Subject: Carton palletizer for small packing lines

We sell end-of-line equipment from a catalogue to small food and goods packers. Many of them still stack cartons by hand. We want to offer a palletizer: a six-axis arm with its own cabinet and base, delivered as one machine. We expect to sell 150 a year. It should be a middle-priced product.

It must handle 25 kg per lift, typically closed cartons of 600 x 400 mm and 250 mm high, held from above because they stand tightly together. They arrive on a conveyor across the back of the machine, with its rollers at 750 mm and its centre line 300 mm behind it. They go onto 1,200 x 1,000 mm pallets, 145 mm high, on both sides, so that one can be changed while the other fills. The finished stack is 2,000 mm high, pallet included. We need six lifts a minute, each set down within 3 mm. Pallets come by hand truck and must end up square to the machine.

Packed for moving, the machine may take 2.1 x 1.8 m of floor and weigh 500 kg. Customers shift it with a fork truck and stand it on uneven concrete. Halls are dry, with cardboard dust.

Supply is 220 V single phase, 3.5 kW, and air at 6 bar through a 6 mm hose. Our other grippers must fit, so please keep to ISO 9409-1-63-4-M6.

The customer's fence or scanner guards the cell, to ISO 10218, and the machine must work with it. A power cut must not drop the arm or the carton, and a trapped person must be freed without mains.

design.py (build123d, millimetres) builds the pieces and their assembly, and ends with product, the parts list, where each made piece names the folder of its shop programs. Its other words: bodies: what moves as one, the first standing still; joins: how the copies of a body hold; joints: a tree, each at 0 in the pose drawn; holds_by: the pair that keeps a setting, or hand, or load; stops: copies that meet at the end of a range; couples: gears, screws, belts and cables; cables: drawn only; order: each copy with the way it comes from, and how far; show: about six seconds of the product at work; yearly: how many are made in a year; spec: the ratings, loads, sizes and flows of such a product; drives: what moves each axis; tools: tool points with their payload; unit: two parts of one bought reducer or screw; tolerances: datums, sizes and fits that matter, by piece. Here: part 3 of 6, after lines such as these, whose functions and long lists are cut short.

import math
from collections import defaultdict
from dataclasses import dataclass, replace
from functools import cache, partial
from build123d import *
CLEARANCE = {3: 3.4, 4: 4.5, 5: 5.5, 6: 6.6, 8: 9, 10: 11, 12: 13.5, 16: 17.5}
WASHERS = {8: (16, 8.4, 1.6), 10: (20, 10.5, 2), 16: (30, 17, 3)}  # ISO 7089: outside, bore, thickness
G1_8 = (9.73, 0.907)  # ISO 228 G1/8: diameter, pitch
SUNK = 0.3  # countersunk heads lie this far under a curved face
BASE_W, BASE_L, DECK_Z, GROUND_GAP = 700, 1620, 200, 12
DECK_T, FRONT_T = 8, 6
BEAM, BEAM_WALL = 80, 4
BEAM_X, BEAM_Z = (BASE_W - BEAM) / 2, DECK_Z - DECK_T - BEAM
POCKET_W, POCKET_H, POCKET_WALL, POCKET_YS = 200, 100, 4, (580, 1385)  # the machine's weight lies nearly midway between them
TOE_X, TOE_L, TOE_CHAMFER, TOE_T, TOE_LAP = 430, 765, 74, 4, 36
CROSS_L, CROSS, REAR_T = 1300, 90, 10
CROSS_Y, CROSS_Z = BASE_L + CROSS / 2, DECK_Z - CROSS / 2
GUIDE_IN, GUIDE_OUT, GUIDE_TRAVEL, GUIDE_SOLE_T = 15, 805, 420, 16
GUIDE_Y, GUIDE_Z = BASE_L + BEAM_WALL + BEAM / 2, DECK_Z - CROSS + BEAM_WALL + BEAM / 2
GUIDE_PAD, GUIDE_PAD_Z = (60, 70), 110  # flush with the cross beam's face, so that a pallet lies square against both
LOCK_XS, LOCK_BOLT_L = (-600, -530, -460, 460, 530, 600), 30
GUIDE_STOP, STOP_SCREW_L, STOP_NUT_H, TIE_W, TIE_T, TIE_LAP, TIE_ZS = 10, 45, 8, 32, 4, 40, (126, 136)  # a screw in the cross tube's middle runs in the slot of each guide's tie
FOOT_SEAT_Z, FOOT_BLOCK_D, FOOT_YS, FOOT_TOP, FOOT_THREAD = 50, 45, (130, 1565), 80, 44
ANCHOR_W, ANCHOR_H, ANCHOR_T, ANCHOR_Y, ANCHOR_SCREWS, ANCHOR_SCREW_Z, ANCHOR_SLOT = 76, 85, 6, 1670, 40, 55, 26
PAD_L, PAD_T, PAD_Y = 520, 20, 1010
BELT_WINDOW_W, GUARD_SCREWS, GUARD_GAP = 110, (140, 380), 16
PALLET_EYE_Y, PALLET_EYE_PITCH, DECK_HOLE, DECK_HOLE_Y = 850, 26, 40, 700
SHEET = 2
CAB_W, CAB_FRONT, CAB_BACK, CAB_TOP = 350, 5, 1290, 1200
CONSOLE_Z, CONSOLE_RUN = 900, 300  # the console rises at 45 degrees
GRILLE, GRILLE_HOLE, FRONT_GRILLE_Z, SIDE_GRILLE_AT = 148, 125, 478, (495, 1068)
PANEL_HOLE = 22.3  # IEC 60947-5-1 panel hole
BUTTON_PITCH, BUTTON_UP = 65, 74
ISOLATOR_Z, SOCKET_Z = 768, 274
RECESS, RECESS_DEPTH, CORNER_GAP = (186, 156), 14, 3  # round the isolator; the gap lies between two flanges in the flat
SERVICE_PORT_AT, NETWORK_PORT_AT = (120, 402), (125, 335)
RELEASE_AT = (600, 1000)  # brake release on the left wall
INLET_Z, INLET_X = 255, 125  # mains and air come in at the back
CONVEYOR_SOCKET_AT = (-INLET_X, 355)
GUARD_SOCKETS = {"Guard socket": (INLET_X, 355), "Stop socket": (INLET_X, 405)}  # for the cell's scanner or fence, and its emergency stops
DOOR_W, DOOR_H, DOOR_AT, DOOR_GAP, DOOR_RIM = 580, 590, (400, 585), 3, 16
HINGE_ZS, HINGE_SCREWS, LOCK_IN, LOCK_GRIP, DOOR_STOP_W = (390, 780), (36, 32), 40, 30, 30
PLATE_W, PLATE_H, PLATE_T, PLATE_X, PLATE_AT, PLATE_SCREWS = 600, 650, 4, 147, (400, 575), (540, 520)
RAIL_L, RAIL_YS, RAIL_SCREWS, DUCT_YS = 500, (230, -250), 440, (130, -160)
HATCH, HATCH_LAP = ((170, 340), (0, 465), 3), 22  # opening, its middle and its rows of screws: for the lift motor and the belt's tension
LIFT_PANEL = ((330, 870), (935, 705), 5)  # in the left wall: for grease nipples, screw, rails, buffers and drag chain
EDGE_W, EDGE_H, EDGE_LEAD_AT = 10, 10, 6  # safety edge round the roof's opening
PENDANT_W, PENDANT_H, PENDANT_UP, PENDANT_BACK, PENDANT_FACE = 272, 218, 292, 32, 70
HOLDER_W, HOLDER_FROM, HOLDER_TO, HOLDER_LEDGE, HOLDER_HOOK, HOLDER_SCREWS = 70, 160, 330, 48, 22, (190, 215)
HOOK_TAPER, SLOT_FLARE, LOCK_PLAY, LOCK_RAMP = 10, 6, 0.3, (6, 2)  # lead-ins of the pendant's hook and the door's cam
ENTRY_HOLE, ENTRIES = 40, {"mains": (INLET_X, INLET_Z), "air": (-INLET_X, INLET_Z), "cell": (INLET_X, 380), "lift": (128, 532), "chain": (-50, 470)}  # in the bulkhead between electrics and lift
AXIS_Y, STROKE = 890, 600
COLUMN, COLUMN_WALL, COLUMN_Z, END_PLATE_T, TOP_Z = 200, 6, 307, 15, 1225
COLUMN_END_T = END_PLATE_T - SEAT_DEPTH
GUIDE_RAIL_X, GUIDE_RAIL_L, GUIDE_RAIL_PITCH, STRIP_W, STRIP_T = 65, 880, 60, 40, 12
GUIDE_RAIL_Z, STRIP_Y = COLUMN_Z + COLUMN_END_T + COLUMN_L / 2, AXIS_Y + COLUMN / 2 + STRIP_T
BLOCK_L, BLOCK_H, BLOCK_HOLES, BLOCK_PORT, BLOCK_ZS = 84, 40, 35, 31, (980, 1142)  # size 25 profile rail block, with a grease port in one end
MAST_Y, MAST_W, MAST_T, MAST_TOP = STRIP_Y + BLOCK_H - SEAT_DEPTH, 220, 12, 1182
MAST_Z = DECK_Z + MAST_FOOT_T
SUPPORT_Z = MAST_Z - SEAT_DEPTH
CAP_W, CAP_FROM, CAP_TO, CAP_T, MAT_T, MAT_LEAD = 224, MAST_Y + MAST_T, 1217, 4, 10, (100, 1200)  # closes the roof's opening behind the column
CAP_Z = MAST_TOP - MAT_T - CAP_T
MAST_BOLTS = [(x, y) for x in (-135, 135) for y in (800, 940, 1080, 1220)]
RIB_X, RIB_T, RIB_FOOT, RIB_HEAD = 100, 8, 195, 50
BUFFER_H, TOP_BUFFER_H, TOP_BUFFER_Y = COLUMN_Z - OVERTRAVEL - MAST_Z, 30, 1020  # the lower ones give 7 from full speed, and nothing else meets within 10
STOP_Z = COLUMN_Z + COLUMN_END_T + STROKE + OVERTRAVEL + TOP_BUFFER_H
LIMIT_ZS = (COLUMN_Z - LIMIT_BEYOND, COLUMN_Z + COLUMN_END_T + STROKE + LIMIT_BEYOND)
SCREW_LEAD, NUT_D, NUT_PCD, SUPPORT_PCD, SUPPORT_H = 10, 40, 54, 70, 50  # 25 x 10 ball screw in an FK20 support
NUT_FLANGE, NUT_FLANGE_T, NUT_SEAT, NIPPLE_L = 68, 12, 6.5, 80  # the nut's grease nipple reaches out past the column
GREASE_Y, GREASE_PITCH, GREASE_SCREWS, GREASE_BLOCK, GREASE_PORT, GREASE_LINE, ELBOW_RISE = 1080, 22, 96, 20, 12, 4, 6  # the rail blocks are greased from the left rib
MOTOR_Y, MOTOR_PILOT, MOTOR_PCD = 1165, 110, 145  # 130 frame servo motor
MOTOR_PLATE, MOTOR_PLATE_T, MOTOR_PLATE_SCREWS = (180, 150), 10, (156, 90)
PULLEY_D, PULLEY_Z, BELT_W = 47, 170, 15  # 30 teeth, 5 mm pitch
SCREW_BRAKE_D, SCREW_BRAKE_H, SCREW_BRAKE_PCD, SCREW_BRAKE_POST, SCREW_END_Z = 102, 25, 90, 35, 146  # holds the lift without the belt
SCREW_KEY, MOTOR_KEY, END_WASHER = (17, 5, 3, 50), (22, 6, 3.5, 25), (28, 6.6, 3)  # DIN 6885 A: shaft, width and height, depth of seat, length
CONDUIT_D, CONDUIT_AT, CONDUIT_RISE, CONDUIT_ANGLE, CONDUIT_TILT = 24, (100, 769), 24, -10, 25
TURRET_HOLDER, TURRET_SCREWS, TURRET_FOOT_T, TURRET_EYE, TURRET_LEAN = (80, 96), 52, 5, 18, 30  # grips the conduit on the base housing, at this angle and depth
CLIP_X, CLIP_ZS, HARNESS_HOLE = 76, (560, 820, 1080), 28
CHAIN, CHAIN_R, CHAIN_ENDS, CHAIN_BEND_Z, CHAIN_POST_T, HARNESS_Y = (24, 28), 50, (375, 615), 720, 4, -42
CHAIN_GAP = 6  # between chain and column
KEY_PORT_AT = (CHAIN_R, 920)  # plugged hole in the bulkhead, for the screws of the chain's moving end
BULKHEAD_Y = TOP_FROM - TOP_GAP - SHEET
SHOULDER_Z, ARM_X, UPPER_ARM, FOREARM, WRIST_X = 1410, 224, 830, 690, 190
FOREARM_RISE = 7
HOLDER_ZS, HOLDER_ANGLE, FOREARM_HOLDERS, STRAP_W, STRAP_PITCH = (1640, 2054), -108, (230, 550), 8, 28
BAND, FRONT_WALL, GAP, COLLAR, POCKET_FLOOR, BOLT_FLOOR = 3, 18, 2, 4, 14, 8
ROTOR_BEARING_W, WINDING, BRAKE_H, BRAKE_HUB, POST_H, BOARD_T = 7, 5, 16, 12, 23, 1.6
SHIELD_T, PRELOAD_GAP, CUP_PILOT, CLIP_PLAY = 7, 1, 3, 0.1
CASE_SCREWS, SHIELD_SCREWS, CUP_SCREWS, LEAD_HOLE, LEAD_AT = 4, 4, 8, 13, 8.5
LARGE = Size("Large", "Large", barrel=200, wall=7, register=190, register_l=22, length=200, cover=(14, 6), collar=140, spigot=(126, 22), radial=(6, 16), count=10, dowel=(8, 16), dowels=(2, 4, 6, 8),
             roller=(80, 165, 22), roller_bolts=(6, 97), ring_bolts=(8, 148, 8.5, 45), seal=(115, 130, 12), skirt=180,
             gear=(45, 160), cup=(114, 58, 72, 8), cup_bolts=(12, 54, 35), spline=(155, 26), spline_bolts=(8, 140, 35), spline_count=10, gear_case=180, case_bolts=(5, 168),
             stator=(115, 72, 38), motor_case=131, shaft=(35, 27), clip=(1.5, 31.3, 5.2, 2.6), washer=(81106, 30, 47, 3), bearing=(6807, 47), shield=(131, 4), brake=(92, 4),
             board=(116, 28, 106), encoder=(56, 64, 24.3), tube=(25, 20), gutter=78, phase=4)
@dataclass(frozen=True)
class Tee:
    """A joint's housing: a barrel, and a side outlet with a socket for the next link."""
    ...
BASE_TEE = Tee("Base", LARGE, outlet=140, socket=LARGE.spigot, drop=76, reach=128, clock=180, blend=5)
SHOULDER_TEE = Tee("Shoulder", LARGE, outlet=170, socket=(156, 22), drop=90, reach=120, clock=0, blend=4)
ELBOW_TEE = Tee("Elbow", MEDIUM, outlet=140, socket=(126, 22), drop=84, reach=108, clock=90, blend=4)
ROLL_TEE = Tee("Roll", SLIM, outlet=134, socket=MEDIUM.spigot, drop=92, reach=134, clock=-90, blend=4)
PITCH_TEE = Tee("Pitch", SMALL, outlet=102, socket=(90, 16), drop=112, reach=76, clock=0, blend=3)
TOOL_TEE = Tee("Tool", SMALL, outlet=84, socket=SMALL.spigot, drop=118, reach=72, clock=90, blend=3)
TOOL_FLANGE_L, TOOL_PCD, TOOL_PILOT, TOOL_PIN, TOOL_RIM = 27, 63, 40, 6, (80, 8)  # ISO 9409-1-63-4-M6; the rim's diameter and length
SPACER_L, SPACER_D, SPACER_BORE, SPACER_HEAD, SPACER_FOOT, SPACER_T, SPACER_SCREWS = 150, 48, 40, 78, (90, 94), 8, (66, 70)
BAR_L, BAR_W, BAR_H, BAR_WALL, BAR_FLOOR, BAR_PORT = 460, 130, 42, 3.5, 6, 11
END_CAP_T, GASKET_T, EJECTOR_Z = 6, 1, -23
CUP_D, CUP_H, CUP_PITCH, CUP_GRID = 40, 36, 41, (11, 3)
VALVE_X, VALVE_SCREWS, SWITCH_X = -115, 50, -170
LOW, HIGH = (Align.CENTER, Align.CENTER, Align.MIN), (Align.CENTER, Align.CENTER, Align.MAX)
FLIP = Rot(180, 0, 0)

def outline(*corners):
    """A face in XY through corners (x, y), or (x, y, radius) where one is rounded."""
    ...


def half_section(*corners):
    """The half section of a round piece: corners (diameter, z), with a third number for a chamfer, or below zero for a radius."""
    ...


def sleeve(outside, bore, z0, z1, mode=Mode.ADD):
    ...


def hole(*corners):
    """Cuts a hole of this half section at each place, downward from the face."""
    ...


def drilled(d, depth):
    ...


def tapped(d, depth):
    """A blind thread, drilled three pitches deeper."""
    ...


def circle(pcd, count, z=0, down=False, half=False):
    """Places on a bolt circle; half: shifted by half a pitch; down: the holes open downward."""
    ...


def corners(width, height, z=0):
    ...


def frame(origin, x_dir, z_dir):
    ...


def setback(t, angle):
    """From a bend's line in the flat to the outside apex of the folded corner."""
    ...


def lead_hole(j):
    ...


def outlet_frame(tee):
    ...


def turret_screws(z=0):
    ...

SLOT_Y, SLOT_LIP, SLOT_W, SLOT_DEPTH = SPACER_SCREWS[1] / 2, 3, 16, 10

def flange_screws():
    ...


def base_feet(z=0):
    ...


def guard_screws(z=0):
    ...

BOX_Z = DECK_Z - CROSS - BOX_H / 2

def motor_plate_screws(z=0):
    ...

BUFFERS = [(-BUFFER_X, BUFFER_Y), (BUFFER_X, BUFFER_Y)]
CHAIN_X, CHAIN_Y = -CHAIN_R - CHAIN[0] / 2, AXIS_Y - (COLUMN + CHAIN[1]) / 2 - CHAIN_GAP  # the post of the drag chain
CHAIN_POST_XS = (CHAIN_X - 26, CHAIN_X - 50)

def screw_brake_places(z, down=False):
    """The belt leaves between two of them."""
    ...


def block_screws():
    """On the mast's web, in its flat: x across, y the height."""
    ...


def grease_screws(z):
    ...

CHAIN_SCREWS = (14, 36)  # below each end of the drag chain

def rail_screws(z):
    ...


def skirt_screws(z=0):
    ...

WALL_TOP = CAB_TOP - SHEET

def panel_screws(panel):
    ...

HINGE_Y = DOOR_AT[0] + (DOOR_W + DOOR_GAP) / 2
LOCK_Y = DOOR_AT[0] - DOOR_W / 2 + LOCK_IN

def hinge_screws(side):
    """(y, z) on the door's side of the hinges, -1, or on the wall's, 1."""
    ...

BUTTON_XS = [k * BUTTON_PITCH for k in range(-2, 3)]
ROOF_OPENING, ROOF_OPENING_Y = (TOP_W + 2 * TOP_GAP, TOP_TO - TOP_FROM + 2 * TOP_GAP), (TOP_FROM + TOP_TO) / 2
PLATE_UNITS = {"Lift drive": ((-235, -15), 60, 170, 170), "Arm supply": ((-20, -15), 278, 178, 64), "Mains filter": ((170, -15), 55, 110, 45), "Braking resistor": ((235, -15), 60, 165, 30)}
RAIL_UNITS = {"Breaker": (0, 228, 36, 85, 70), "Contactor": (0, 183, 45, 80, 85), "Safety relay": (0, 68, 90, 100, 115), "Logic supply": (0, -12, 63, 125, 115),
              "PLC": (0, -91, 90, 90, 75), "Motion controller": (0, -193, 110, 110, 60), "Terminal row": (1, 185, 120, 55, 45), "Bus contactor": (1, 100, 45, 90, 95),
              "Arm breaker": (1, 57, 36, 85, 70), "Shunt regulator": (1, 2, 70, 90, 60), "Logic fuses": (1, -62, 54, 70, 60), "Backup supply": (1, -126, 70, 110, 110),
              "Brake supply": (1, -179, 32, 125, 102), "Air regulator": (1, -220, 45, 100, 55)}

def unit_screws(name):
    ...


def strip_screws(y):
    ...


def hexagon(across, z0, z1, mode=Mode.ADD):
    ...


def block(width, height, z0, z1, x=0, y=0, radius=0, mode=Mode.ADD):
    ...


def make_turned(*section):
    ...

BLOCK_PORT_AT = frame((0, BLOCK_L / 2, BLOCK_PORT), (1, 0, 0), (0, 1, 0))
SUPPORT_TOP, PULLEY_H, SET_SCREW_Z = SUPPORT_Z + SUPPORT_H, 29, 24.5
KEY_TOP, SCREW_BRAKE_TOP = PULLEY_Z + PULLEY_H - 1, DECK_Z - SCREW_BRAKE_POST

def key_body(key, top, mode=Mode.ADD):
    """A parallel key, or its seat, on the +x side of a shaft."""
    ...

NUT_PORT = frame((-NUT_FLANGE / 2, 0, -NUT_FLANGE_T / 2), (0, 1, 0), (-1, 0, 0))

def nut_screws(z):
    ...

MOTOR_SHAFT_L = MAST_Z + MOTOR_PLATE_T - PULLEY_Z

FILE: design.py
@cache
def make_lift_motor_shaft():
    with BuildPart() as shaft:
        revolve(half_section((0, -MOTOR_SHAFT_L), (22, -MOTOR_SHAFT_L, 0.5), (22, 20.05), (60, 20.05), (60, 119.95), (0, 119.95)), Axis.Z)
        key_body(MOTOR_KEY, KEY_TOP - PULLEY_Z - MOTOR_SHAFT_L, Mode.SUBTRACT)
        with Locations(Pos(0, 0, -MOTOR_SHAFT_L) * FLIP):
            tapped(6, 15)
    return shaft.part


def make_buffer(d, height, thread):
    return make_turned((0, height), (d - 6, height, -3), (d, 0), (thread, 0), (thread, -12, 0.6), (0, -12))


@cache
def make_chain_end(wide, high):
    """The drag chain's last link, with a lug on z = 0; the chain leaves it along +y."""
    with BuildPart() as end:
        block(wide, 24, 0, high, y=12)
        block(wide - 4, 24, 2.5, high - 1.5, y=12, mode=Mode.SUBTRACT)
        block(wide, 48, 0, 2.5, y=-24)
        with Locations([(0, -down, 2.5) for down in CHAIN_SCREWS]):
            drilled(CLEARANCE[5], 2.5)
    return end.part


def make_grommet(hole_d, t):
    return make_turned((hole_d - 6, -t), (hole_d, -t), (hole_d, 0), (hole_d + 6, 0), (hole_d + 6, 2), (hole_d - 6, 2))


@cache
def make_cable_clip():
    """A screw lug on z = 0, and beside it a loop for hose and cable."""
    with BuildPart() as clip:
        block(18, 14, 0, 2.5)
        block(18, 12, 0, 13, y=13)
        block(15, 12, 4, 11.5, y=13, mode=Mode.SUBTRACT)
        with Locations((0, 0, 2.5)):
            drilled(CLEARANCE[5], 2.5)
    return clip.part


GLAND_MOUTH = Pos(0, 0, CONDUIT_RISE) * Rot(0, 90 - CONDUIT_TILT, 0)


@cache
def make_conduit_gland():
    """A swivelling elbow, low enough for the shoulder to pass over it; the conduit leaves toward +x, rising."""
    with BuildPart() as gland:
        revolve(half_section((0, -13), (20, -13), (20, 0), (30, 0), (30, CONDUIT_RISE + 15, 4), (0, CONDUIT_RISE + 15)), Axis.Z)
        with Locations(GLAND_MOUTH * Pos(0, 0, 40)):
            Cylinder(16, 36, align=HIGH)
            hole((CONDUIT_D + 0.6, 1), (CONDUIT_D + 0.6, -30), (17, -30), (17, -49))
        sleeve(15, 0, -13, CONDUIT_RISE, Mode.SUBTRACT)
    return gland.part


@cache
def make_safety_edge():
    """Stops the lift when a hand is pressed onto the rim of the roof's opening."""
    with BuildPart() as edge:
        block(ROOF_OPENING[0] + 2 * EDGE_W, ROOF_OPENING[1] + 2 * EDGE_W, 0, EDGE_H, radius=8 + EDGE_W)
        block(*ROOF_OPENING, 0, EDGE_H, radius=8, mode=Mode.SUBTRACT)
    return edge.part

@cache
def make_pallet_eye():
    with BuildPart() as eye:
        block(20, 38, 0, 12, radius=2)
        with Locations((0, -PALLET_EYE_PITCH / 2, 12), (0, PALLET_EYE_PITCH / 2, 12)):
            drilled(CLEARANCE[4], 12)
    return eye.part


# Panel parts: z = 0 is the outside of the sheet
@cache
def make_control(head, base=1, tail=45, bore=0):
    """A control for a 22.3 hole, with a head of this half section, on a plate base thick."""
    with BuildPart() as control:
        revolve(half_section((bore, head[0][1] + base), *((d, z + base, *edge) for d, z, *edge in head), (head[-1][0], base), (22, base), (22, -14), (19, -14), (19, -tail), (bore, -tail)), Axis.Z)
    return control.part


PUSH_HEAD, STOP_HEAD = ((23, 13, -2), (23, 9), (29, 9, 1)), ((40, 32, -6), (40, 22), (24, 20), (24, 10), (29, 10))
PLUG_HEAD, PORT_HEAD, INLET_HEAD = ((14, 45), (18, 28), (26, 26), (26, 8), (30, 8)), ((40, 22, -3), (40, 6), (44, 6)), ((20, 20, -2), (26, 8), (30, 8))
CAPPED_HEAD = ((27, 7, -2),)


@cache
def make_knob(d, base):
    with BuildPart() as knob:
        add(make_control(((d, 10, 1),), base, 14))
        block(0.28 * d, d + 6, base + 10, base + 26, radius=0.1 * d)
    return knob.part


@cache
def make_face_plate(width, height, t, up=0):
    with BuildPart() as plate:
        block(width, height, 0, t, y=up, radius=2)
        Cylinder(PANEL_HOLE / 2, 3 * t, mode=Mode.SUBTRACT)
    return plate.part


@cache
def make_isolator_body():
    with BuildPart() as body:
        block(46, 58, -62, 0, radius=3)
        Cylinder(11, 14, align=HIGH, mode=Mode.SUBTRACT)
    return body.part


@cache
def make_grille():
    neck = GRILLE_HOLE - 0.4
    with BuildPart() as grille:
        block(GRILLE, GRILLE, 0, 6, radius=4)
        block(neck, neck, -16, 0)
        with Locations(Pos(), Rot(0, 0, 180)):
            add(Solid.extrude(Plane.XZ * outline((neck / 2, -SHEET), (neck / 2 + 0.8, -SHEET), (neck / 2, -SHEET - 5)), (0, 30, 0)).moved(Pos(0, -15)))
        block(neck - 3, neck - 3, -16, 2, mode=Mode.SUBTRACT)
        for k in range(-6, 7):
            block(neck - 4, 4.5, 2, 6, y=9 * k, mode=Mode.SUBTRACT)
    return grille.part


@cache
def make_fan():
    with BuildPart() as fan:
        block(GRILLE_HOLE - 1, GRILLE_HOLE - 1, -54, -16, radius=4)
        sleeve(116, 46, -54, -16, Mode.SUBTRACT)
        with Locations([at * Rot(50, 0, 0) for at in circle(81, 7, -35)]):
            Box(39, 30, 1.5)
    return fan.part


@cache
def make_hinge_leaf(on_wall):
    """The wall's leaf has the pin and the outer knuckles."""
    side = 1 if on_wall else -1
    knuckles = [(-25, -10.1), (10.1, 25)] if on_wall else [(-10, 10)]
    with BuildPart() as leaf:
        block(20, 50, 0, 5, x=side * 16.5, radius=2)
        for y0, y1 in knuckles:
            block(8, y1 - y0, 0, 5, x=side * 4, y=(y0 + y1) / 2)
            with Locations((0, (y0 + y1) / 2, 6)):
                Cylinder(6, y1 - y0, rotation=(90, 0, 0))
        with Locations((0, 0, 6)):
            Cylinder(2.5 if on_wall else 2.53, 50, rotation=(90, 0, 0), mode=Mode.ADD if on_wall else Mode.SUBTRACT)
        with Locations([(side * HINGE_SCREWS[0] / 2, k * HINGE_SCREWS[1] / 2, 5) for k in (-1, 1)]):
            hole((11.2, 1), (11.2, 0), (5.5, -2.85), (5.5, -5))
    return leaf.part


@cache
def make_lock_core():
    with BuildPart() as core:
        revolve(half_section((0, 4), (16, 4), (16, 0), (12, 0), (12, -LOCK_GRIP), (0, -LOCK_GRIP)), Axis.Z)
        block(8, 8, -LOCK_GRIP - 2.9, -LOCK_GRIP)
        block(10, 2.5, 1.5, 4, mode=Mode.SUBTRACT)
        with Locations(Pos(0, 0, -LOCK_GRIP - 2.9) * FLIP):
            tapped(5, 9)
    return core.part


@cache
def make_lock_cam():
    with BuildPart() as cam:
        block(48, 18, -LOCK_GRIP - 3, -LOCK_GRIP, x=-14, radius=6)
        block(8.1, 8.1, -LOCK_GRIP - 3, -LOCK_GRIP, mode=Mode.SUBTRACT)
        run, rise = LOCK_RAMP
        for side in (-1, 1):  # ramps draw the door home
            extrude(Plane.YZ.offset(-12) * outline((side * (9 - run), -LOCK_GRIP), (side * 9, -LOCK_GRIP), (side * 9, -LOCK_GRIP - rise)), 30, dir=(-1, 0, 0), mode=Mode.SUBTRACT)
    return cam.part


# The pendant, in the console's frame moved up to the pendant's middle
SCREEN, SCREEN_UP = (152, 86), 28
KEY_COLUMN = [SCREEN_UP + 16.5 * (k - 2.5) for k in range(6)]
WHITE_KEYS = [(96, y) for y in KEY_COLUMN] + [(-96, y) for y in KEY_COLUMN[3:]] + [(18 * k - 46, -40) for k in range(8)]
BLUE_KEYS = [(-96, y) for y in KEY_COLUMN[:3]]
PENDANT_LAMPS = [(18 * k - 82, -63) for k in range(10)]


@cache
def make_pendant():
    with BuildPart() as pendant:
        block(PENDANT_W, PENDANT_H, PENDANT_BACK, PENDANT_FACE, radius=84)
        fillet(pendant.edges().filter_by(Plane.XY), 10)
        block(140, 130, SHEET, PENDANT_BACK, y=8, radius=20)
        block(HOLDER_W + 2, 6, SHEET, HOLDER_HOOK + 2, y=HOLDER_TO - PENDANT_UP - 3, mode=Mode.SUBTRACT)
        with BuildSketch(Plane.XY.offset(SHEET + SLOT_FLARE)) as slot:
            with Locations((0, HOLDER_TO - PENDANT_UP - 3)):
                Rectangle(HOLDER_W + 2, 6)
        extrude(slot.sketch, -SLOT_FLARE, taper=-45, mode=Mode.SUBTRACT)
        block(*SCREEN, PENDANT_FACE - 2, PENDANT_FACE, y=SCREEN_UP, mode=Mode.SUBTRACT)
    return pendant.part


@cache
def make_tile(width, height, t):
    with BuildPart() as tile:
        block(width, height, 0, t, radius=min(2, height / 3))
    return tile.part


@cache
def make_din_rail():
    half = [(13.5, 0), (13.5, 6.5), (17.5, 6.5), (17.5, 7.5), (12.5, 7.5), (12.5, 1)]
    with BuildPart() as rail:
        extrude(Plane.YZ * outline(*half, *((-y, z) for y, z in half[::-1])), RAIL_L / 2, both=True)
        with Locations(strip_screws(0)):
            drilled(CLEARANCE[4], 1)
    return rail.part


@cache
def make_duct():
    with BuildPart() as duct:
        block(RAIL_L, 40, 0, 60)
        block(RAIL_L, 36, 2, 60, mode=Mode.SUBTRACT)
        with Locations((0, 0, 14)), GridLocations(25, 0, 19, 1):
            Box(14, 42, 50, align=LOW, mode=Mode.SUBTRACT)
        with Locations((0, 0, 1)), Locations(strip_screws(0)):
            drilled(CLEARANCE[4], 1)
    return duct.part


@cache
def make_rail_unit(name):
    """A case with a row of terminals on each shoulder and a clip for a 35 mm rail."""
    _, _, width, height, depth = RAIL_UNITS[name]
    shoulder = 0.65 * depth
    with BuildPart() as unit:
        block(width - 1, height, 7.5, shoulder)
        block(width - 1, height - 32, shoulder, depth)
        block(width - 1, 41, 4.5, 7.5)
        block(width, 35, 6.5, 7.5, mode=Mode.SUBTRACT)
        block(width, 31, 4.5, 6.5, mode=Mode.SUBTRACT)
        with Locations((0, 0, shoulder)), GridLocations(0, height - 16, 1, 2):
            Box(width - 4, 10, 4, mode=Mode.SUBTRACT)
    return unit.part


@cache
def make_plate_unit(name):
    """A finned case with a screw lug and a terminal strip at each end."""
    (x, y), width, height, depth = PLATE_UNITS[name]
    with BuildPart() as unit:
        block(width, height, 0, depth)
        block(width, height + 32, 0, 2)
        with Locations((0, 0, depth)), GridLocations(12, 0, width // 12 - 1, 1):
            Box(5, height - 50, 6, mode=Mode.SUBTRACT)
        for side in (-1, 1):
            block(width - 12, 12, depth, depth + 9, y=side * (height / 2 - 10))
        with Locations((-x, -y, 1)), Locations(unit_screws(name)):
            drilled(CLEARANCE[4], 1)
    return unit.part


SADDLE_R, SADDLE_T = 24, 3


def conduit_eye(tube):
    return tube / 2 + CONDUIT_D / 2 + 4.5


@cache
def make_conduit_holder(tube):
    """A saddle on the tube, with an eye for the conduit toward +x."""
    with BuildPart() as holder:
        with Locations((tube / 2 + SADDLE_T - SADDLE_R, 0, 0)):
            Cylinder(SADDLE_R, STRAP_PITCH + STRAP_W + 4)
        with Locations((conduit_eye(tube), 0, 0)):
            Cylinder(CONDUIT_D / 2 + 4, STRAP_PITCH - STRAP_W - 1)
            Cylinder(CONDUIT_D / 2 + 0.3, 40, mode=Mode.SUBTRACT)
        block(10, 10, -8, 8, x=conduit_eye(tube), y=-CONDUIT_D / 2 - 7.5)
        Cylinder(tube / 2, 50, mode=Mode.SUBTRACT)
    return holder.part


TURRET_EYE_AT = Pos(0, 0, TURRET_EYE) * Rot(0, 0, -TURRET_LEAN) * Rot(-90, 0, 0)


@cache
def make_turret_holder():
    """A saddle on the barrel, with an eye that leans toward the shoulder and catches in the conduit's corrugations."""
    with BuildPart() as holder:
        block(20, TURRET_SCREWS + 14, -1, TURRET_FOOT_T, radius=5)
        with Locations((0, 0, -LARGE.barrel / 2)):
            Cylinder(LARGE.barrel / 2, 2 * TURRET_SCREWS, rotation=(90, 0, 0), mode=Mode.SUBTRACT)
        with Locations(TURRET_EYE_AT):
            Cylinder(CONDUIT_D / 2 + 4, 18)
            Cylinder(CONDUIT_D / 2 + 0.3, 40, mode=Mode.SUBTRACT)
        with Locations(turret_screws(TURRET_FOOT_T)):
            drilled(CLEARANCE[4], TURRET_FOOT_T + 1)
    return holder.part


@cache
def make_strap(tube):
    """A band round tube and saddle."""
    def loop(out):
        big, small, apart = tube / 2 + out, SADDLE_R + out, tube / 2 + SADDLE_T - SADDLE_R
        angle = math.degrees(math.acos((big - small) / apart))
        with BuildSketch() as face:
            with BuildLine():
                back, front = CenterArc((0, 0), big, angle, 360 - 2 * angle), CenterArc((apart, 0), small, -angle, 2 * angle)
                Line(back @ 1, front @ 0)
                Line(front @ 1, back @ 0)
            make_face()
        return face.sketch

    with BuildPart() as strap:
        extrude(loop(0.7) - loop(0), STRAP_W / 2, both=True)
    return strap.part


@cache
def make_suction_cup():
    folds = [(20, 7), (CUP_D - 4, 12), (25, 17), (CUP_D - 3, 23), (26, 29), (CUP_D, CUP_H)]
    with BuildPart() as cup:
        hexagon(14, 0, 6)
        revolve(half_section((0, -BAR_FLOOR), (G1_8[0], -BAR_FLOOR), (G1_8[0], 6), (20, 6), *folds, *((d - 3.5, z) for d, z in folds[:0:-1]), (16, 8), (0, 8)), Axis.Z)
        Cylinder(2.5, 20, mode=Mode.SUBTRACT)
    return cup.part


@cache
def make_slot_nut():
    with BuildPart() as nut:
        block(20, SLOT_W - 2.4, 0.5 - SLOT_DEPTH, -SLOT_LIP)
        block(20, 7.6, -SLOT_LIP, -0.5)
        drilled(6, SLOT_DEPTH)
    return nut.part


@cache
def make_valve_box():
    with BuildPart() as valve:
        block(VALVE_SCREWS + 16, 36, 0, 8, radius=3)
        block(VALVE_SCREWS - 14, 36, 8, 42, radius=3)
        with Locations((-VALVE_SCREWS / 2, 0, 8), (VALVE_SCREWS / 2, 0, 8)):
            drilled(CLEARANCE[6], 8)
    return valve.part


@cache
def make_vacuum_switch():
    with BuildPart() as switch:
        Cylinder(G1_8[0] / 2, 5, align=HIGH)
        hexagon(14, 0, 6)
        block(22, 22, 6, 24, radius=2)
    return switch.part


@cache
def make_ejector():
    """Its nozzles lie in the bar's chamber, its silencer outside; the air comes in at its side."""
    with BuildPart() as ejector:
        revolve(half_section((0, -90), (15, -90), (17, -END_CAP_T), (20, -END_CAP_T), (20, 0), (26, 0), (26, 16), (22, 16), (22, 20), (26, 20), (26, 68, 3), (0, 68)), Axis.Z)
        block(16, 14, 0, 16, y=7)
        Cylinder(4, 200, mode=Mode.SUBTRACT)
        with Locations(EJECTOR_PORT):
            drilled(G1_8[0], 14)
    return ejector.part


EJECTOR_PORT = frame((0, 14, 8), (1, 0, 0), (0, 1, 0))

# ================================================================ where each copy lies, on which body, and in what order it goes in
places, bodies, joins, pieces = defaultdict(list), defaultdict(list, frame=[]), [], {}
UP, DOWN = (0, 0, 1), (0, 0, -1)


def fit(name, body, *where):
    """Places copies of a piece on a body, and gives their names."""
    first = len(places[name]) + 1
    places[name] += where
    names = [f"{name}-{k}" for k in range(first, first + len(where))]
    bodies[body] += names
    return names


def way(at, x=0, y=0, z=0):
    """A direction of the frame at, in the product's frame."""
    return [round(v, 6) for v in (at * Pos(x, y, z)).position - at.position]


def put(copies, direction=None, travel=60):
    return [{"put": copies, "from": list(direction), "travel": travel} if direction else {"put": copies}]


def group(name, steps, direction, travel):
    return [{"group": name, "steps": steps}, *put([f"@{name}"], direction, travel)]


def along_z(name, body, where, travel=60):
    """Steps that bring each copy in along its own axis; copies that lie alike share a step."""
    alike = defaultdict(list)
    for copy, at in zip(fit(name, body, *where), where):
        alike[tuple(way(at, z=1))].append(copy)
    return [step for direction, copies in alike.items() for step in put(copies, direction, travel)]


SCREW_NAMES = {"ISO4762": "Cap screw", "ISO10642": "Countersunk screw", "ISO7380": "Button screw", "ISO4017": "Hexagon bolt", "ISO4026": "Set screw"}


def screws(d, length, body, at, pattern, standard="ISO4762", lift=0):
    """In arm and lift, cap screws are class 12.9, countersunk ones 10.9, and all are set in medium thread locker."""
    name = f"{SCREW_NAMES[standard]} M{d}x{length}"
    pieces[name] = {"bought": f"{standard} M{d}x{length}", "finish": "blackened steel" if standard in ("ISO4762", "ISO10642") else "zinc steel"}
    return along_z(name, body, [at * spot * Pos(0, 0, lift) for spot in pattern], length + 2)


def then_aside(steps, moves):
    """The same copies, each with a way out of two moves."""
    return [{"put": [copy], "path": path} for copy, path in zip(copies_of(steps), moves)]


def radial_screws(size, body, at, pattern):
    return screws(*size, body, at, pattern, "ISO10642", -SUNK)


def copies_of(steps):
    return [copy for step in steps for copy in step["put"]]


def pressed_in(name, host, body, where, travel):
    steps = along_z(name, body, where, travel)
    joined("press", [host], copies_of(steps))
    return steps


def dowels(size, host, body, at, pattern):
    return pressed_in("Dowel {}x{}".format(*size), host, body, [at * spot for spot in pattern], size[1] + 2)


def washered(d, length, body, where):
    """Cap screws, each on a washer."""
    return along_z(f"Washer M{d}", body, where, 10) + screws(d, length, body, Pos(), where, lift=WASHERS[d][2])


def plan_grommet(name, host, body, at):
    steps = along_z(name, body, [at], 20)
    joins.append([host, f"{name}-1", "press"])
    return steps


def joined(how, first, others):
    joins.extend([first[0], other, how] for other in others)


def weld_on(to, name, body, where, direction, travel=150):
    """Steps that bring each copy in and weld it to the pieces given."""
    copies = fit(name, body, *where)
    for copy in copies:
        joined("weld", [copy], to)
    return copies, put(copies, direction, travel)


BASE_STUD = Pos(60, 640, DECK_Z)


def plan_base():
    deck = fit("Deck", "frame", Pos(0, 0, DECK_Z - DECK_T))
    _, pad = weld_on(deck, "Mast pad", "frame", [Pos(0, 0, DECK_Z - DECK_T - PAD_T)], DOWN)
    beam_places = [frame((side * BEAM_X, FRONT_T, BEAM_Z + BEAM / 2), (1, 0, 0), (0, 1, 0)) for side in (-1, 1)]
    beams, beam_steps = weld_on(deck, "Side beam", "frame", beam_places, DOWN)
    front, front_steps = weld_on(deck + beams, "Front plate", "frame", [frame((0, FRONT_T, (DECK_Z - DECK_T + GROUND_GAP) / 2), (1, 0, 0), (0, -1, 0))], (0, -1, 0))
    cross, cross_steps = weld_on(beams, "Cross tube", "frame", [frame((0, CROSS_Y, CROSS_Z), (0, 1, 0), (1, 0, 0))], (0, 1, 0))
    rear_at = frame((0, BASE_L + CROSS, (DECK_Z + GROUND_GAP) / 2), (-1, 0, 0), (0, 1, 0))
    rear, rear_steps = weld_on(cross, "Rear plate", "frame", [rear_at], (0, 1, 0))
    steps = put(deck) + weld_on(deck, "Earth stud", "frame", [BASE_STUD], UP)[1] + pad + beam_steps + front_steps + cross_steps + rear_steps
    stop_at = Pos(0, GUIDE_Y, DECK_Z - CROSS - STOP_NUT_H)
    steps += weld_on(cross, "Stop nut", "frame", [stop_at], DOWN)[1]
    for side, beam in zip((-1, 1), beams):
        steps += weld_on([beam], "Foot block", "frame", [Pos(side * BEAM_X, y, FOOT_SEAT_Z) for y in FOOT_YS], DOWN)[1]
    pockets, pocket_steps = weld_on(beams, "Fork pocket", "frame", [frame((0, y, GROUND_GAP + POCKET_H / 2), (0, 1, 0), (1, 0, 0)) for y in POCKET_YS], DOWN)
    sole, sole_steps = weld_on(rear, "Sole plate", "frame", [Pos(0, 0, GROUND_GAP)], DOWN)
    steps += pocket_steps + sole_steps
    for side in (-1, 1):
        face, face_steps = weld_on(cross + sole, "Cross face", "frame", [frame((side * (CROSS_L + BASE_W) / 4, BASE_L, BOX_Z), (1, 0, 0), (0, 1, 0))], (0, -1, 0), 60)
        steps += face_steps + weld_on(face + rear + sole, "Cross end", "frame", [frame((side * (CROSS_L / 2 - REAR_T), ANCHOR_Y, BOX_Z), (0, side, 0), (side, 0, 0))], (side, 0, 0))[1]
    for side, beam in zip((-1, 1), beams):
        wall_at = frame((side * (TOE_X - TOE_CHAMFER - setback(TOE_T, 45)), FRONT_T, GROUND_GAP + POCKET_H / 2), (side, 0, 0), (0, 1, 0))
        wall, wall_steps = weld_on(front + pockets[:1], "Toe wall", "frame", [wall_at], DOWN)
        lid_at = frame((side * BASE_W / 2, 0, BEAM_Z + TOE_T * (side < 0)), (side, 0, 0), (0, 0, side))
        steps += wall_steps + weld_on(wall, "Toe lid", "frame", [lid_at], UP)[1]
    for side, name in ((-1, "Left anchor plate"), (1, "Right anchor plate")):
        at = frame((side * CROSS_L / 2, ANCHOR_Y, 0), (side, 0, 0), UP)
        steps += put(fit(name, "frame", at), (side, 0, 0))
        steps += washered(10, 20, "frame", [at * frame((ANCHOR_T, k * ANCHOR_SCREWS / 2, ANCHOR_SCREW_Z), UP, (1, 0, 0)) for k in (-1, 1)])  # reached on site with the guide drawn out
    for side, body in ((-1, "left guide"), (1, "right guide")):
        arm = fit("Guide arm", body, frame((side * GUIDE_IN, GUIDE_Y, GUIDE_Z), UP, (side, 0, 0)))
        leg_at = Pos(side * (GUIDE_OUT - BEAM / 2), GUIDE_Y)
        leg, leg_steps = weld_on(arm, "Guide leg", body, [leg_at * frame((0, 0, FOOT_SEAT_Z + GUIDE_SOLE_T), (side, 0, 0), UP)], DOWN)
        sole_steps = weld_on(leg, "Guide sole", body, [leg_at * Pos(0, 0, FOOT_SEAT_Z)], DOWN)[1]
        pad_steps = weld_on(leg, "Guide pad", body, [leg_at * frame((0, -BEAM / 2, GUIDE_PAD_Z), (1, 0, 0), (0, -1, 0))], (0, -1, 0))[1]
        tie_steps = weld_on(arm, "Guide tie", body, [frame((0, GUIDE_Y, TIE_ZS[side > 0]), (side, 0, 0), UP)], (-side, 0, 0), 2 * TIE_LAP)[1]
        steps += group(body, put(arm) + leg_steps + sole_steps + pad_steps + tie_steps + plan_guide_foot(body, leg_at), (side, 0, 0), CROSS_L / 2 + GUIDE_TRAVEL + TIE_W)
    steps += put(copies_of(screws(GUIDE_STOP, STOP_SCREW_L, "frame", stop_at, [FLIP], "ISO4017")), DOWN, DECK_Z)
    for x in LOCK_XS:
        at = rear_at * Pos(x, GUIDE_Z - (DECK_Z + GROUND_GAP) / 2)
        bolt = screws(10, LOCK_BOLT_L, "frame", at, [Pos(0, 0, GUIDE_Y + BEAM / 2 + LOCK_BOLT_L - BASE_L - CROSS)], "ISO4017")[0]["put"]
        steps += group(bolt[0].lower(), put(bolt) + put(fit("Guide lock nut", "frame", at * Pos(0, 0, REAR_T)), (0, -1, 0), LOCK_BOLT_L), (0, 1, 0), LOCK_BOLT_L)
    steps += plan_grommet("Deck grommet", deck[0], "frame", Pos(0, DECK_HOLE_Y, DECK_Z))
    eyes = [Pos(side * BEAM_X, PALLET_EYE_Y, BEAM_Z) * FLIP for side in (-1, 1)]
    steps += along_z("Pallet sensor", "frame", eyes) + screws(4, 16, "frame", Pos(), [at * Pos(0, k * PALLET_EYE_PITCH / 2, 12) for at in eyes for k in (-1, 1)])
    steps += put(fit("Foot jam screw", "frame", *base_feet(FOOT_TOP)), DOWN, 45) + put(fit("Levelling foot", "frame", *base_feet()), DOWN, 40)
    return steps + pressed_in("Deck plug", deck[0], "frame", base_feet(DECK_Z), 15)


def plan_guide_foot(body, at):
    foot, nut = fit("Levelling foot", body, at), fit("Foot nut", body, at * Pos(0, 0, FOOT_SEAT_Z - 14.8))
    return group(f"{body} foot", put(foot) + put(nut, UP, 50), DOWN, 40)


GLAND = Pos(*CONDUIT_AT, TOP_Z) * Rot(0, 0, CONDUIT_ANGLE)
GREASE_AT = frame((-RIB_X - RIB_T / 2, GREASE_Y, sum(BLOCK_ZS) / 2), (0, 1, 0), (-1, 0, 0))


def rail_blocks():
    """Each block and its grease elbow, the upper ones first. The ports face each other, and the elbows point to the left."""
    blocks = [frame((side * GUIDE_RAIL_X, STRIP_Y, z), (turn, 0, 0), (0, 1, 0)) for z, turn in zip(BLOCK_ZS[::-1], (1, -1)) for side in (-turn, turn)]
    return [(at, frame((at * BLOCK_PORT_AT).position, (-1, 0, 0), way(at, y=1))) for at in blocks]


def plan_column():
    centre = Pos(0, AXIS_Y)
    tube = fit("Column tube", "column", centre * Pos(0, 0, COLUMN_Z + COLUMN_END_T))
    strips = [frame((side * GUIDE_RAIL_X, STRIP_Y, GUIDE_RAIL_Z), (-1, 0, 0), (0, 1, 0)) for side in (-1, 1)]
    top_at = Pos(0, 0, TOP_Z - COLUMN_END_T)
    steps = put(tube) + weld_on(tube, "Rail strip", "column", strips, (0, 1, 0))[1] + weld_on(tube, "Column sole", "column", [centre * Pos(0, 0, COLUMN_Z)], DOWN)[1]
    steps += weld_on(tube, "Top plate", "column", [top_at], UP)[1] + along_z("Guide rail", "column", strips)
    steps += screws(6, 20, "column", Pos(), [at * spot for at in strips for spot in rail_screws(11)])
    for k, at in enumerate(strips, 1):
        steps += pressed_in("Rail plug", f"Guide rail-{k}", "column", [at * spot for spot in rail_screws(22)], 10)
    for k, (block_at, elbow_at) in enumerate(rail_blocks(), 1):
        steps += group(f"rail block {k}", put(fit("Rail block", "frame", block_at)) + along_z("Grease elbow", "frame", [elbow_at], 10), DOWN, block_at.position.Z - COLUMN_Z + 80)
    steps += put(fit("Ball screw", "lift screw", centre) + fit("Ball nut", "column", centre * Pos(0, 0, COLUMN_Z)), DOWN, STROKE + 120)
    steps += screws(6, 20, "column", centre, nut_screws(COLUMN_Z + NUT_SEAT)) + along_z("Nut nipple", "column", [centre * Pos(0, 0, COLUMN_Z) * NUT_PORT], NIPPLE_L)
    clips = [frame((CLIP_X, AXIS_Y - COLUMN / 2, z), (1, 0, 0), (0, -1, 0)) for z in CLIP_ZS]
    steps += along_z("Cable clip", "column", clips) + screws(5, 8, "column", Pos(), clips, "ISO7380", 2.5)
    return steps + plan_grommet("Column grommet", "Column sole-1", "column", centre * Pos(CHAIN_R, HARNESS_Y, COLUMN_Z) * FLIP)


def plan_lift():
    centre, motor_at = Pos(0, AXIS_Y), Pos(0, MOTOR_Y, MAST_Z + MOTOR_PLATE_T)
    web_at = frame((0, MAST_Y, 0), (-1, 0, 0), (0, 1, 0))
    foot = fit("Mast foot", "frame", Pos(0, 0, DECK_Z))
    web, steps = weld_on(foot, "Mast web", "frame", [web_at], UP)
    ribs, rib_steps = weld_on(foot + web, "Mast rib", "frame", [frame((side * RIB_X - RIB_T / 2, MAST_Y + MAST_T, MAST_Z), (0, 1, 0), (1, 0, 0)) for side in (-1, 1)], (0, 1, 0), 250)
    steps = put(foot) + steps + rib_steps + weld_on(web, "Stop lug", "frame", [Pos(0, TOP_BUFFER_Y, STOP_Z)], (0, -1, 0))[1]
    cap, cap_steps = weld_on(web + ribs, "Mast cap", "frame", [Pos(0, 0, CAP_Z)], UP)
    mat = fit("Switching mat", "frame", Pos(0, (CAP_FROM + CAP_TO) / 2, CAP_Z + CAP_T))
    joined("glue", cap, mat)
    steps += cap_steps + put(mat, UP) + along_z("Lower buffer", "frame", [Pos(x, y, MAST_Z) for x, y in BUFFERS]) + along_z("Upper buffer", "frame", [Pos(0, TOP_BUFFER_Y, STOP_Z) * FLIP])
    race_ring = fit("Support inner ring", "lift screw", centre * Pos(0, 0, SUPPORT_TOP))
    steps += put(fit("Screw support", "frame", centre * Pos(0, 0, SUPPORT_TOP)) + race_ring, UP) + screws(6, 35, "frame", centre, circle(SUPPORT_PCD, 4, SUPPORT_Z + 22, half=True))
    steps += along_z("Limit switch", "frame", [web_at * Pos(0, z, MAST_T) for z in LIMIT_ZS])
    steps += put(fit("Motor plate", "frame", Pos(0, MOTOR_Y, MAST_Z)), (0, 1, 0), 220) + washered(8, 25, "frame", motor_plate_screws(MAST_Z + MOTOR_PLATE_T))
    steps += put(fit("Lift motor", "frame", motor_at) + fit("Lift motor shaft", "lift rotor", motor_at), UP, 100)
    steps += then_aside(screws(8, 20, "frame", motor_at, circle(MOTOR_PCD, 4, 12, half=True)), [[[0, 0, 260], [0, 200, 0]]] * 4)
    steps += [{"group": "column", "steps": plan_column()}, {"put": ["@column"], "path": [[0, 0, 150], [0, -400, 0]]}]
    steps += screws(6, 20, "frame", web_at, block_screws(), lift=MAST_T) + put(fit("Screw lock nut", "lift screw", centre * Pos(0, 0, SUPPORT_Z)), DOWN, 85)
    steps += along_z("Grease block", "frame", [GREASE_AT]) + screws(5, 30, "frame", GREASE_AT, grease_screws(GREASE_BLOCK))
    skirt = fit("Column skirt", "column", Pos(0, 0, TOP_Z - COLUMN_END_T - SHEET))
    steps += group("skirt", put(skirt) + plan_clinch_nuts(skirt, "column", skirt_screws(TOP_Z - COLUMN_END_T)), (0, 1, 0), 250) + screws(5, 20, "column", Pos(), skirt_screws(TOP_Z), "ISO10642", -SUNK)
    for name, body, y, key in (("Screw", "lift screw", AXIS_Y, SCREW_KEY), ("Motor", "lift rotor", MOTOR_Y, MOTOR_KEY)):
        d, side, seat, _ = key
        steps += put(fit(f"{name} key", body, Pos(0, y)), (1, 0, 0), 8) + put(fit(f"{name} pulley", body, Pos(0, y, PULLEY_Z)), DOWN)
        steps += screws(5, 8, body, Pos(0, y, PULLEY_Z), [frame((d / 2 - seat + side + 8, 0, SET_SCREW_Z), UP, (1, 0, 0))], "ISO4026")
    steps += [{"put": fit("Lift belt", "frame", Pos(0, (AXIS_Y + MOTOR_Y) / 2, PULLEY_Z + 2.5)), "in_place": "wound"}]  # slipped over both pulleys with the motor plate slack
    steps += along_z("Brake post", "frame", [centre * at for at in screw_brake_places(DECK_Z, down=True)], 15)
    steps += put(fit("Screw brake", "frame", centre * Pos(0, 0, SCREW_BRAKE_TOP)) + fit("Screw brake hub", "lift screw", centre), DOWN)
    steps += screws(6, 35, "frame", centre, screw_brake_places(SCREW_BRAKE_TOP - SCREW_BRAKE_H, down=True))
    for body, end in (("lift screw", Pos(0, AXIS_Y, SCREW_END_Z) * FLIP), ("lift rotor", Pos(0, MOTOR_Y, PULLEY_Z) * FLIP)):
        steps += along_z("Shaft end washer", body, [end], 20) + screws(6, 16, body, Pos(), [end], lift=END_WASHER[2])
    moving_end, fixed_end = frame((CHAIN_R, AXIS_Y - COLUMN / 2 - CHAIN_GAP, CHAIN_ENDS[0]), (1, 0, 0), (0, -1, 0)), frame((CHAIN_X, CHAIN_Y, CHAIN_ENDS[1]), (0, 1, 0), (1, 0, 0))
    lug = [Pos(0, -down, 2.5) for down in CHAIN_SCREWS]
    post = put(fit("Chain post", "frame", frame((CHAIN_X, CHAIN_Y, MAST_Z), (0, -1, 0), (-1, 0, 0)))) + along_z("Fixed chain end", "frame", [fixed_end]) + screws(5, 16, "frame", fixed_end, lug, "ISO7380")
    post += along_z("Chain nut", "frame", [fixed_end * at * Pos(0, 0, -2.5 - CHAIN_POST_T) * FLIP for at in lug], 15)
    steps += group("chain post", post, (0, -1, 0), 80)
    steps += then_aside(screws(6, 16, "frame", Pos(), [Pos(x, CHAIN_Y, MAST_Z + CHAIN_POST_T) for x in CHAIN_POST_XS]), [[[0, 0, 20], [0, -100, 0]]] * 2)
    steps += along_z("Chain spacer", "column", [moving_end * Pos(0, -down, -CHAIN_GAP) for down in CHAIN_SCREWS], 10)
    steps += along_z("Moving chain end", "column", [moving_end]) + screws(5, 16, "column", moving_end, lug, "ISO7380")
    steps = group("lift", steps, UP, 100) + washered(16, 50, "frame", [Pos(x, y, MAST_Z) for x, y in MAST_BOLTS])
    under = DECK_Z - DECK_T - PAD_T - GUARD_GAP
    steps += put(fit("Guard spacer", "frame", *guard_screws(under)), DOWN, 20) + put(fit("Belt guard", "frame", Pos(0, 0, under - SHEET)), DOWN, 20)
    return steps + screws(5, 30, "frame", Pos(), [at * FLIP for at in guard_screws(under - SHEET)])


CONSOLE = frame((0, CAB_FRONT, CONSOLE_Z), (1, 0, 0), (0, -1, 1))
PLATE = frame((PLATE_X, *PLATE_AT), (0, -1, 0), (-1, 0, 0))
PENDANT = CONSOLE * Pos(0, PENDANT_UP)
on_front = lambda z: frame((0, CAB_FRONT, z), (1, 0, 0), (0, -1, 0))
on_back = lambda x, z=INLET_Z: frame((x, CAB_BACK, z), (-1, 0, 0), (0, 1, 0))
on_left = lambda y, z: frame((-CAB_W / 2, y, z), (0, 1, 0), (-1, 0, 0))
inside = lambda at: at * Pos(0, 0, -SHEET) * FLIP
ISOLATOR = on_front(ISOLATOR_Z) * Pos(0, 0, -RECESS_DEPTH)
EARTH_STUDS = (frame((CAB_W / 2 - SHEET, 730, 330), (0, 1, 0), (-1, 0, 0)), inside(on_left(HINGE_Y - 60, 330)), on_back(60, 330) * FLIP, on_left(795, 295) * FLIP)  # wall, door, hatch and lift panel


def plan_control(name, at, plate=None, body="frame"):
    """A control comes through its plate and the sheet, and a ring nut draws it tight."""
    return (along_z(plate, body, [at]) if plate else []) + along_z(name, body, [at]) + along_z("Ring nut", body, [inside(at)], 48)


def plan_clinch_nuts(host, body, where):
    return pressed_in("Clinch nut", host[0], body, [inside(at) for at in where], 10)

def plan_electrics():
    steps = put(fit("Mounting plate", "frame", PLATE))
    rails = fit("DIN rail", "frame", *(PLATE * Pos(0, y) for y in RAIL_YS))
    steps += put(rails + fit("Wire duct", "frame", *(PLATE * Pos(0, y) for y in DUCT_YS)), way(PLATE, z=1))
    steps += screws(4, 6, "frame", PLATE, [at for y in RAIL_YS for at in strip_screws(y)], lift=1) + screws(4, 6, "frame", PLATE, [at for y in DUCT_YS for at in strip_screws(y)], lift=2)
    for name, (rail, x, width, _, _) in RAIL_UNITS.items():
        for k in range(2 if name == "Contactor" else 1):
            unit = fit(name, "frame", PLATE * Pos(x - k * width, RAIL_YS[rail]))
            joined("clamp", [rails[rail]], unit)
            steps += put(unit, way(PLATE, x=-1), x + (RAIL_L + width) / 2 + 5)  # slid on from the end; each also clips on and off from the front
    for name, (at, *_) in PLATE_UNITS.items():
        steps += along_z(name, "frame", [PLATE * Pos(*at)]) + screws(4, 6, "frame", PLATE, unit_screws(name), lift=2)
    return steps


def plan_cabinet():
    upright = lambda x: frame((x, 0, 0), (0, 1, 0), (1, 0, 0))
    right = fit("Right side", "frame", upright(CAB_W / 2 - SHEET))
    front, steps = weld_on(right, "Cabinet front", "frame", [frame((0, CAB_FRONT, 0), (-1, 0, 0), (0, 1, 0))], (0, -1, 0))
    back, back_steps = weld_on(right, "Cabinet back", "frame", [frame((0, CAB_BACK, 0), (1, 0, 0), (0, -1, 0))], (0, 1, 0))
    steps = put(right) + steps + back_steps + weld_on(right, "Plate stud", "frame", [PLATE * at for at in corners(*PLATE_SCREWS, -PLATE_T)], (-1, 0, 0))[1]
    steps += weld_on(right, "Earth stud", "frame", [EARTH_STUDS[0]], (-1, 0, 0))[1] + weld_on(front, "Isolator tray", "frame", [ISOLATOR * Pos(0, 0, -SHEET)], (0, 1, 0))[1]
    bulkhead_at = frame((0, BULKHEAD_Y + SHEET, 0), (1, 0, 0), (0, -1, 0))
    bulkhead, bulkhead_steps = weld_on(right, "Bulkhead", "frame", [bulkhead_at], (-1, 0, 0))
    steps += bulkhead_steps
    left = fit("Left side", "frame", upright(-CAB_W / 2))
    joined("weld", left, front + back + bulkhead)
    stop_at = upright(SHEET - CAB_W / 2) * Pos(DOOR_AT[0] - DOOR_W / 2 - 6, DOOR_AT[1])
    steps += group("left side", put(left) + weld_on(left, "Door stop", "frame", [stop_at], (1, 0, 0))[1], (-1, 0, 0), 100)
    top, top_steps = weld_on(right + left + front + back, "Cabinet top", "frame", [Pos(0, 0, WALL_TOP)], UP)
    wall_holes, door_holes = ([on_left(y, z) for y, z in hinge_screws(side)] for side in (1, -1))
    holder_holes, hatch_holes = [CONSOLE * Pos(0, up) for up in HOLDER_SCREWS], [on_back(*spot) for spot in panel_screws(HATCH)]
    panel_holes = [on_left(*spot) for spot in panel_screws(LIFT_PANEL)]
    steps += top_steps + plan_clinch_nuts(left, "frame", wall_holes + panel_holes) + plan_clinch_nuts(top, "frame", holder_holes) + plan_clinch_nuts(back, "frame", hatch_holes)
    steps += pressed_in("Bulkhead grommet", bulkhead[0], "frame", [bulkhead_at * Pos(*spot, SHEET) for spot in ENTRIES.values()], 20)
    steps += pressed_in("Bulkhead plug", bulkhead[0], "frame", [bulkhead_at * Pos(*KEY_PORT_AT, SHEET)], 20)
    steps += along_z("Pendant holder", "frame", [CONSOLE]) + screws(5, 8, "frame", Pos(), holder_holes, "ISO7380", SHEET)
    for name, x in zip(("Mode switch", "Start button", "Reset button", "Halt button", "Emergency stop"), BUTTON_XS):
        steps += plan_control(name, CONSOLE * Pos(x, BUTTON_UP), "Stop plate" if name == "Emergency stop" else "Legend plate")
    steps += along_z("Isolator plate", "frame", [ISOLATOR]) + along_z("Isolator knob", "frame", [ISOLATOR])
    steps += put(fit("Isolator", "frame", ISOLATOR * Pos(0, 0, -SHEET)), (0, 1, 0), 20)
    steps += plan_control("Pendant plug", on_front(SOCKET_Z), "Socket plate") + plan_control("Service port", Pos(*SERVICE_PORT_AT, CAB_TOP))
    steps += plan_control("Network port", Pos(*NETWORK_PORT_AT, CAB_TOP)) + plan_control("Release button", on_left(*RELEASE_AT) * Rot(0, 0, 180), "Legend plate")
    steps += plan_control("Mains gland", on_back(INLET_X)) + plan_control("Air inlet", on_back(-INLET_X)) + plan_control("Conveyor socket", on_back(*CONVEYOR_SOCKET_AT))
    for name, spot in GUARD_SOCKETS.items():
        steps += plan_control(name, on_back(*spot))
    steps += group("electrics", plan_electrics(), DOWN, 750) + screws(6, 12, "frame", PLATE, corners(*PLATE_SCREWS))
    inlet, outlet = fit("Fan grille", "frame", on_front(FRONT_GRILLE_Z)), fit("Outlet grille", "frame", frame((CAB_W / 2, *SIDE_GRILLE_AT), (0, 1, 0), (1, 0, 0)))
    joins.extend([[inlet[0], front[0], "snap"], [outlet[0], right[0], "snap"]])
    steps += put(inlet + fit("Fan", "frame", on_front(FRONT_GRILLE_Z)), (0, -1, 0)) + put(outlet, (1, 0, 0))
    door, lock_at = fit("Door", "door", upright(-CAB_W / 2)), on_left(LOCK_Y, DOOR_AT[1])
    door_steps = put(door) + weld_on(door, "Earth stud", "door", [EARTH_STUDS[1]], (1, 0, 0))[1] + plan_clinch_nuts(door, "door", door_holes) + put(fit("Lock body", "door", lock_at) + fit("Lock core", "lock", lock_at), (-1, 0, 0))
    steps += group("door", door_steps + along_z("Ring nut", "door", [inside(lock_at)]), (-1, 0, 0), 60)
    for z in HINGE_ZS:
        steps += put(fit("Hinge wall leaf", "frame", on_left(HINGE_Y, z)) + fit("Hinge door leaf", "door", on_left(HINGE_Y, z)), (-1, 0, 0))
    steps += screws(5, 10, "frame", Pos(), wall_holes, "ISO10642", 5) + screws(5, 10, "door", Pos(), door_holes, "ISO10642", 5)
    steps += put(fit("Lock cam", "lock", lock_at), (1, 0, 0), 20) + screws(5, 8, "lock", lock_at, [Pos(0, 0, -LOCK_GRIP - 3) * FLIP], "ISO4017")
    edge, hatch = fit("Safety edge", "frame", Pos(0, ROOF_OPENING_Y, CAB_TOP)), fit("Hatch", "frame", on_back(0, 0))
    joined("glue", top, edge)
    steps += put(edge, UP) + group("hatch", put(hatch) + weld_on(hatch, "Earth stud", "frame", [EARTH_STUDS[2]], (0, -1, 0))[1], (0, 1, 0), 40)
    panel = fit("Lift panel", "frame", upright(-CAB_W / 2 - SHEET))
    steps += group("lift panel", put(panel) + weld_on(panel, "Earth stud", "frame", [EARTH_STUDS[3]], (1, 0, 0))[1], (-1, 0, 0), 40)
    steps += screws(5, 8, "frame", Pos(), hatch_holes + panel_holes, "ISO7380", SHEET)
    return group("cabinet", steps, UP, 1100) + screws(6, 10, "frame", Pos(), flange_screws(), "ISO7380", DECK_Z + SHEET)


def plan_pendant():
    face = PENDANT * Pos(0, 0, PENDANT_FACE)
    case = fit("Pendant", "frame", PENDANT)
    joins.append([case[0], "Pendant holder-1", "rests"])
    parts = {"Pendant screen": [(0, SCREEN_UP, -2)], "Pendant key": WHITE_KEYS, "Pendant mode key": BLUE_KEYS, "Pendant lamp": PENDANT_LAMPS,
             "Pendant wheel": [(0, 88)], "Pendant stop": [(54, 86)], "Pendant key switch": [(-54, 87)]}
    return put(case + [copy for name, spots in parts.items() for copy in fit(name, "frame", *(face * Pos(*spot) for spot in spots))], way(CONSOLE, z=1))


ELBOW = Pos(0, AXIS_Y, SHOULDER_Z + UPPER_ARM) * Rot(FOREARM_RISE, 0, 0)
WRIST = Pos((ELBOW * Pos(WRIST_X, FOREARM)).position)
HAND = WRIST * Pos(0, 0, -TOOL_TEE.drop - GAP - COLLAR - TOOL_FLANGE_L - SPACER_L)


@dataclass(frozen=True)
class Axle:
    """A joint of the arm: its housing's frame and body, its output's body and turn, and its ratings."""

    name: str
    tee: Tee
    at: Location
    housing: str
    output: str
    turn: float
    range: tuple
    rated: float
    peak: float
    speed: float

    out = property(lambda a: a.at * Rot(0, 0, a.turn))
    rotor = property(lambda a: f"{a.name} rotor")
    board = property(lambda a: a.at * Pos(0, 0, -a.tee.size.board_back))
    outlet = property(lambda a: a.at * outlet_frame(a.tee))
    backward = property(lambda a: a.tee.size is LARGE)  # its output stands still and its housing turns


# Rated: the motor's torque through a gear that passes on 0.8, or what the gear bears on average if that is less. Peak: the drive's limit, within the gear's repeated peak.
# The ranges are limits in the controller. The shoulder's lets the gripper set down the far corners of the pallet's lowest layer; a guarded zone keeps the arm off the cabinet.
AXLES = (Axle("base", BASE_TEE, frame((0, AXIS_Y, SHOULDER_Z - BASE_TEE.drop), (1, 0, 0), DOWN), "turret", "column", 0, (-175, 175), 810, 1140, 120),
         Axle("shoulder", SHOULDER_TEE, frame((ARM_X - SHOULDER_TEE.drop, AXIS_Y, SHOULDER_Z), UP, (-1, 0, 0)), "upper arm", "turret", 0, (-115, 115), 810, 1140, 120),
         Axle("elbow", ELBOW_TEE, frame((ARM_X - ELBOW_TEE.drop, AXIS_Y, SHOULDER_Z + UPPER_ARM), DOWN, (-1, 0, 0)), "upper arm", "elbow link", -FOREARM_RISE, (-60 - FOREARM_RISE, 240 - FOREARM_RISE), 280, 459, 150),
         Axle("roll", ROLL_TEE, ELBOW * frame((0, ROLL_TEE.drop, 0), (1, 0, 0), (0, 1, 0)), "elbow link", "forearm", 0, (-180, 180), 280, 459, 150),
         Axle("pitch", PITCH_TEE, ELBOW * frame((PITCH_TEE.drop, FOREARM, 0), (0, -1, 0), (1, 0, 0)), "forearm", "wrist", -FOREARM_RISE, (-180, 180), 120, 200, 180),
         Axle("tool", TOOL_TEE, WRIST * frame((0, 0, -TOOL_TEE.drop), (-1, 0, 0), DOWN), "wrist", "hand", 0, (-180, 180), 120, 200, 180))
drives, couples = [], []


def plan_motor(a):
    """Motor, brake and wave generator are built up on the bench, where the flats can be seen."""
    j, at = a.tee.size, a.at
    front, rear, back = way(at, z=1), way(at, z=-1), lambda depth: at * Pos(0, 0, -depth)
    fixed = lambda name, where=at: fit(f"{j.name} {name}", a.housing, where)
    spinning = lambda name, where=at: fit(f"{j.name} {name}", a.rotor, where)
    case, stator, shaft, rotor = fixed("motor case"), fixed("stator"), spinning("rotor shaft"), spinning("rotor")
    seal = fixed("motor seal", back(j.cup_back - 1) * FLIP)  # its back lies on the shoulder, and its lip faces the gear's grease
    bush, floor = fit("Lead bush", a.housing, at * lead_hole(j)), j.case_floor - ROTOR_BEARING_W
    bearings = [fixed("bearing outer ring", back(depth)) + spinning("bearing inner ring", back(depth)) for depth in (floor + PRELOAD_GAP, j.case_back)]
    steps = put(case) + put(bush, way(at, y=1), 12) + put(seal, front) + put(fixed("wave washer", back(floor)), rear) + put(stator, rear)
    steps += group(f"{a.name} rotor", put(shaft) + put(rotor, rear, 80) + put(bearings[0], front), rear, 125) + put(fixed("end shield"), rear)
    steps += screws(j.shield[1], 12, a.housing, at, circle(j.shield_pcd, SHIELD_SCREWS, -j.shield_back, down=True, half=True)) + put(bearings[1], rear)
    steps += put(fixed("brake", back(j.shield_back)) + spinning("brake disc", back(j.shield_back)), rear)
    steps += screws(j.brake[1], 25, a.housing, at, circle(j.brake[0] - 9, 3, -j.shield_back - BRAKE_H, down=True))
    rear_clip, front_clip = spinning("circlip", back(j.shield_back + BRAKE_HUB + j.clip[0])), spinning("circlip", back(j.wave_front))
    ring, wave, washer = spinning("motor encoder ring", back(j.shaft_back)), spinning("wave generator"), spinning("seal washer", back(j.washer_seat))
    steps += put(rear_clip, rear, 20) + put(ring, rear) + put(wave, front) + put(front_clip, front, 20) + put(washer, front, 20)
    joins.extend([[case[0], seal[0], "press"], [case[0], bush[0], "press"], [case[0], stator[0], "glue"]])
    joined("glue", shaft, rotor + ring + washer)
    joined("press", shaft, [pair[1] for pair in bearings])
    joined("snap", shaft, rear_clip + front_clip)
    drives.append({"joint": a.name, "by": stator + rotor, "rated": a.rated, "peak": a.peak, "speed": a.speed, "brake": True})
    return wave, group(f"{a.name} motor", steps, rear, j.tube_back - j.shaft_front + 5)
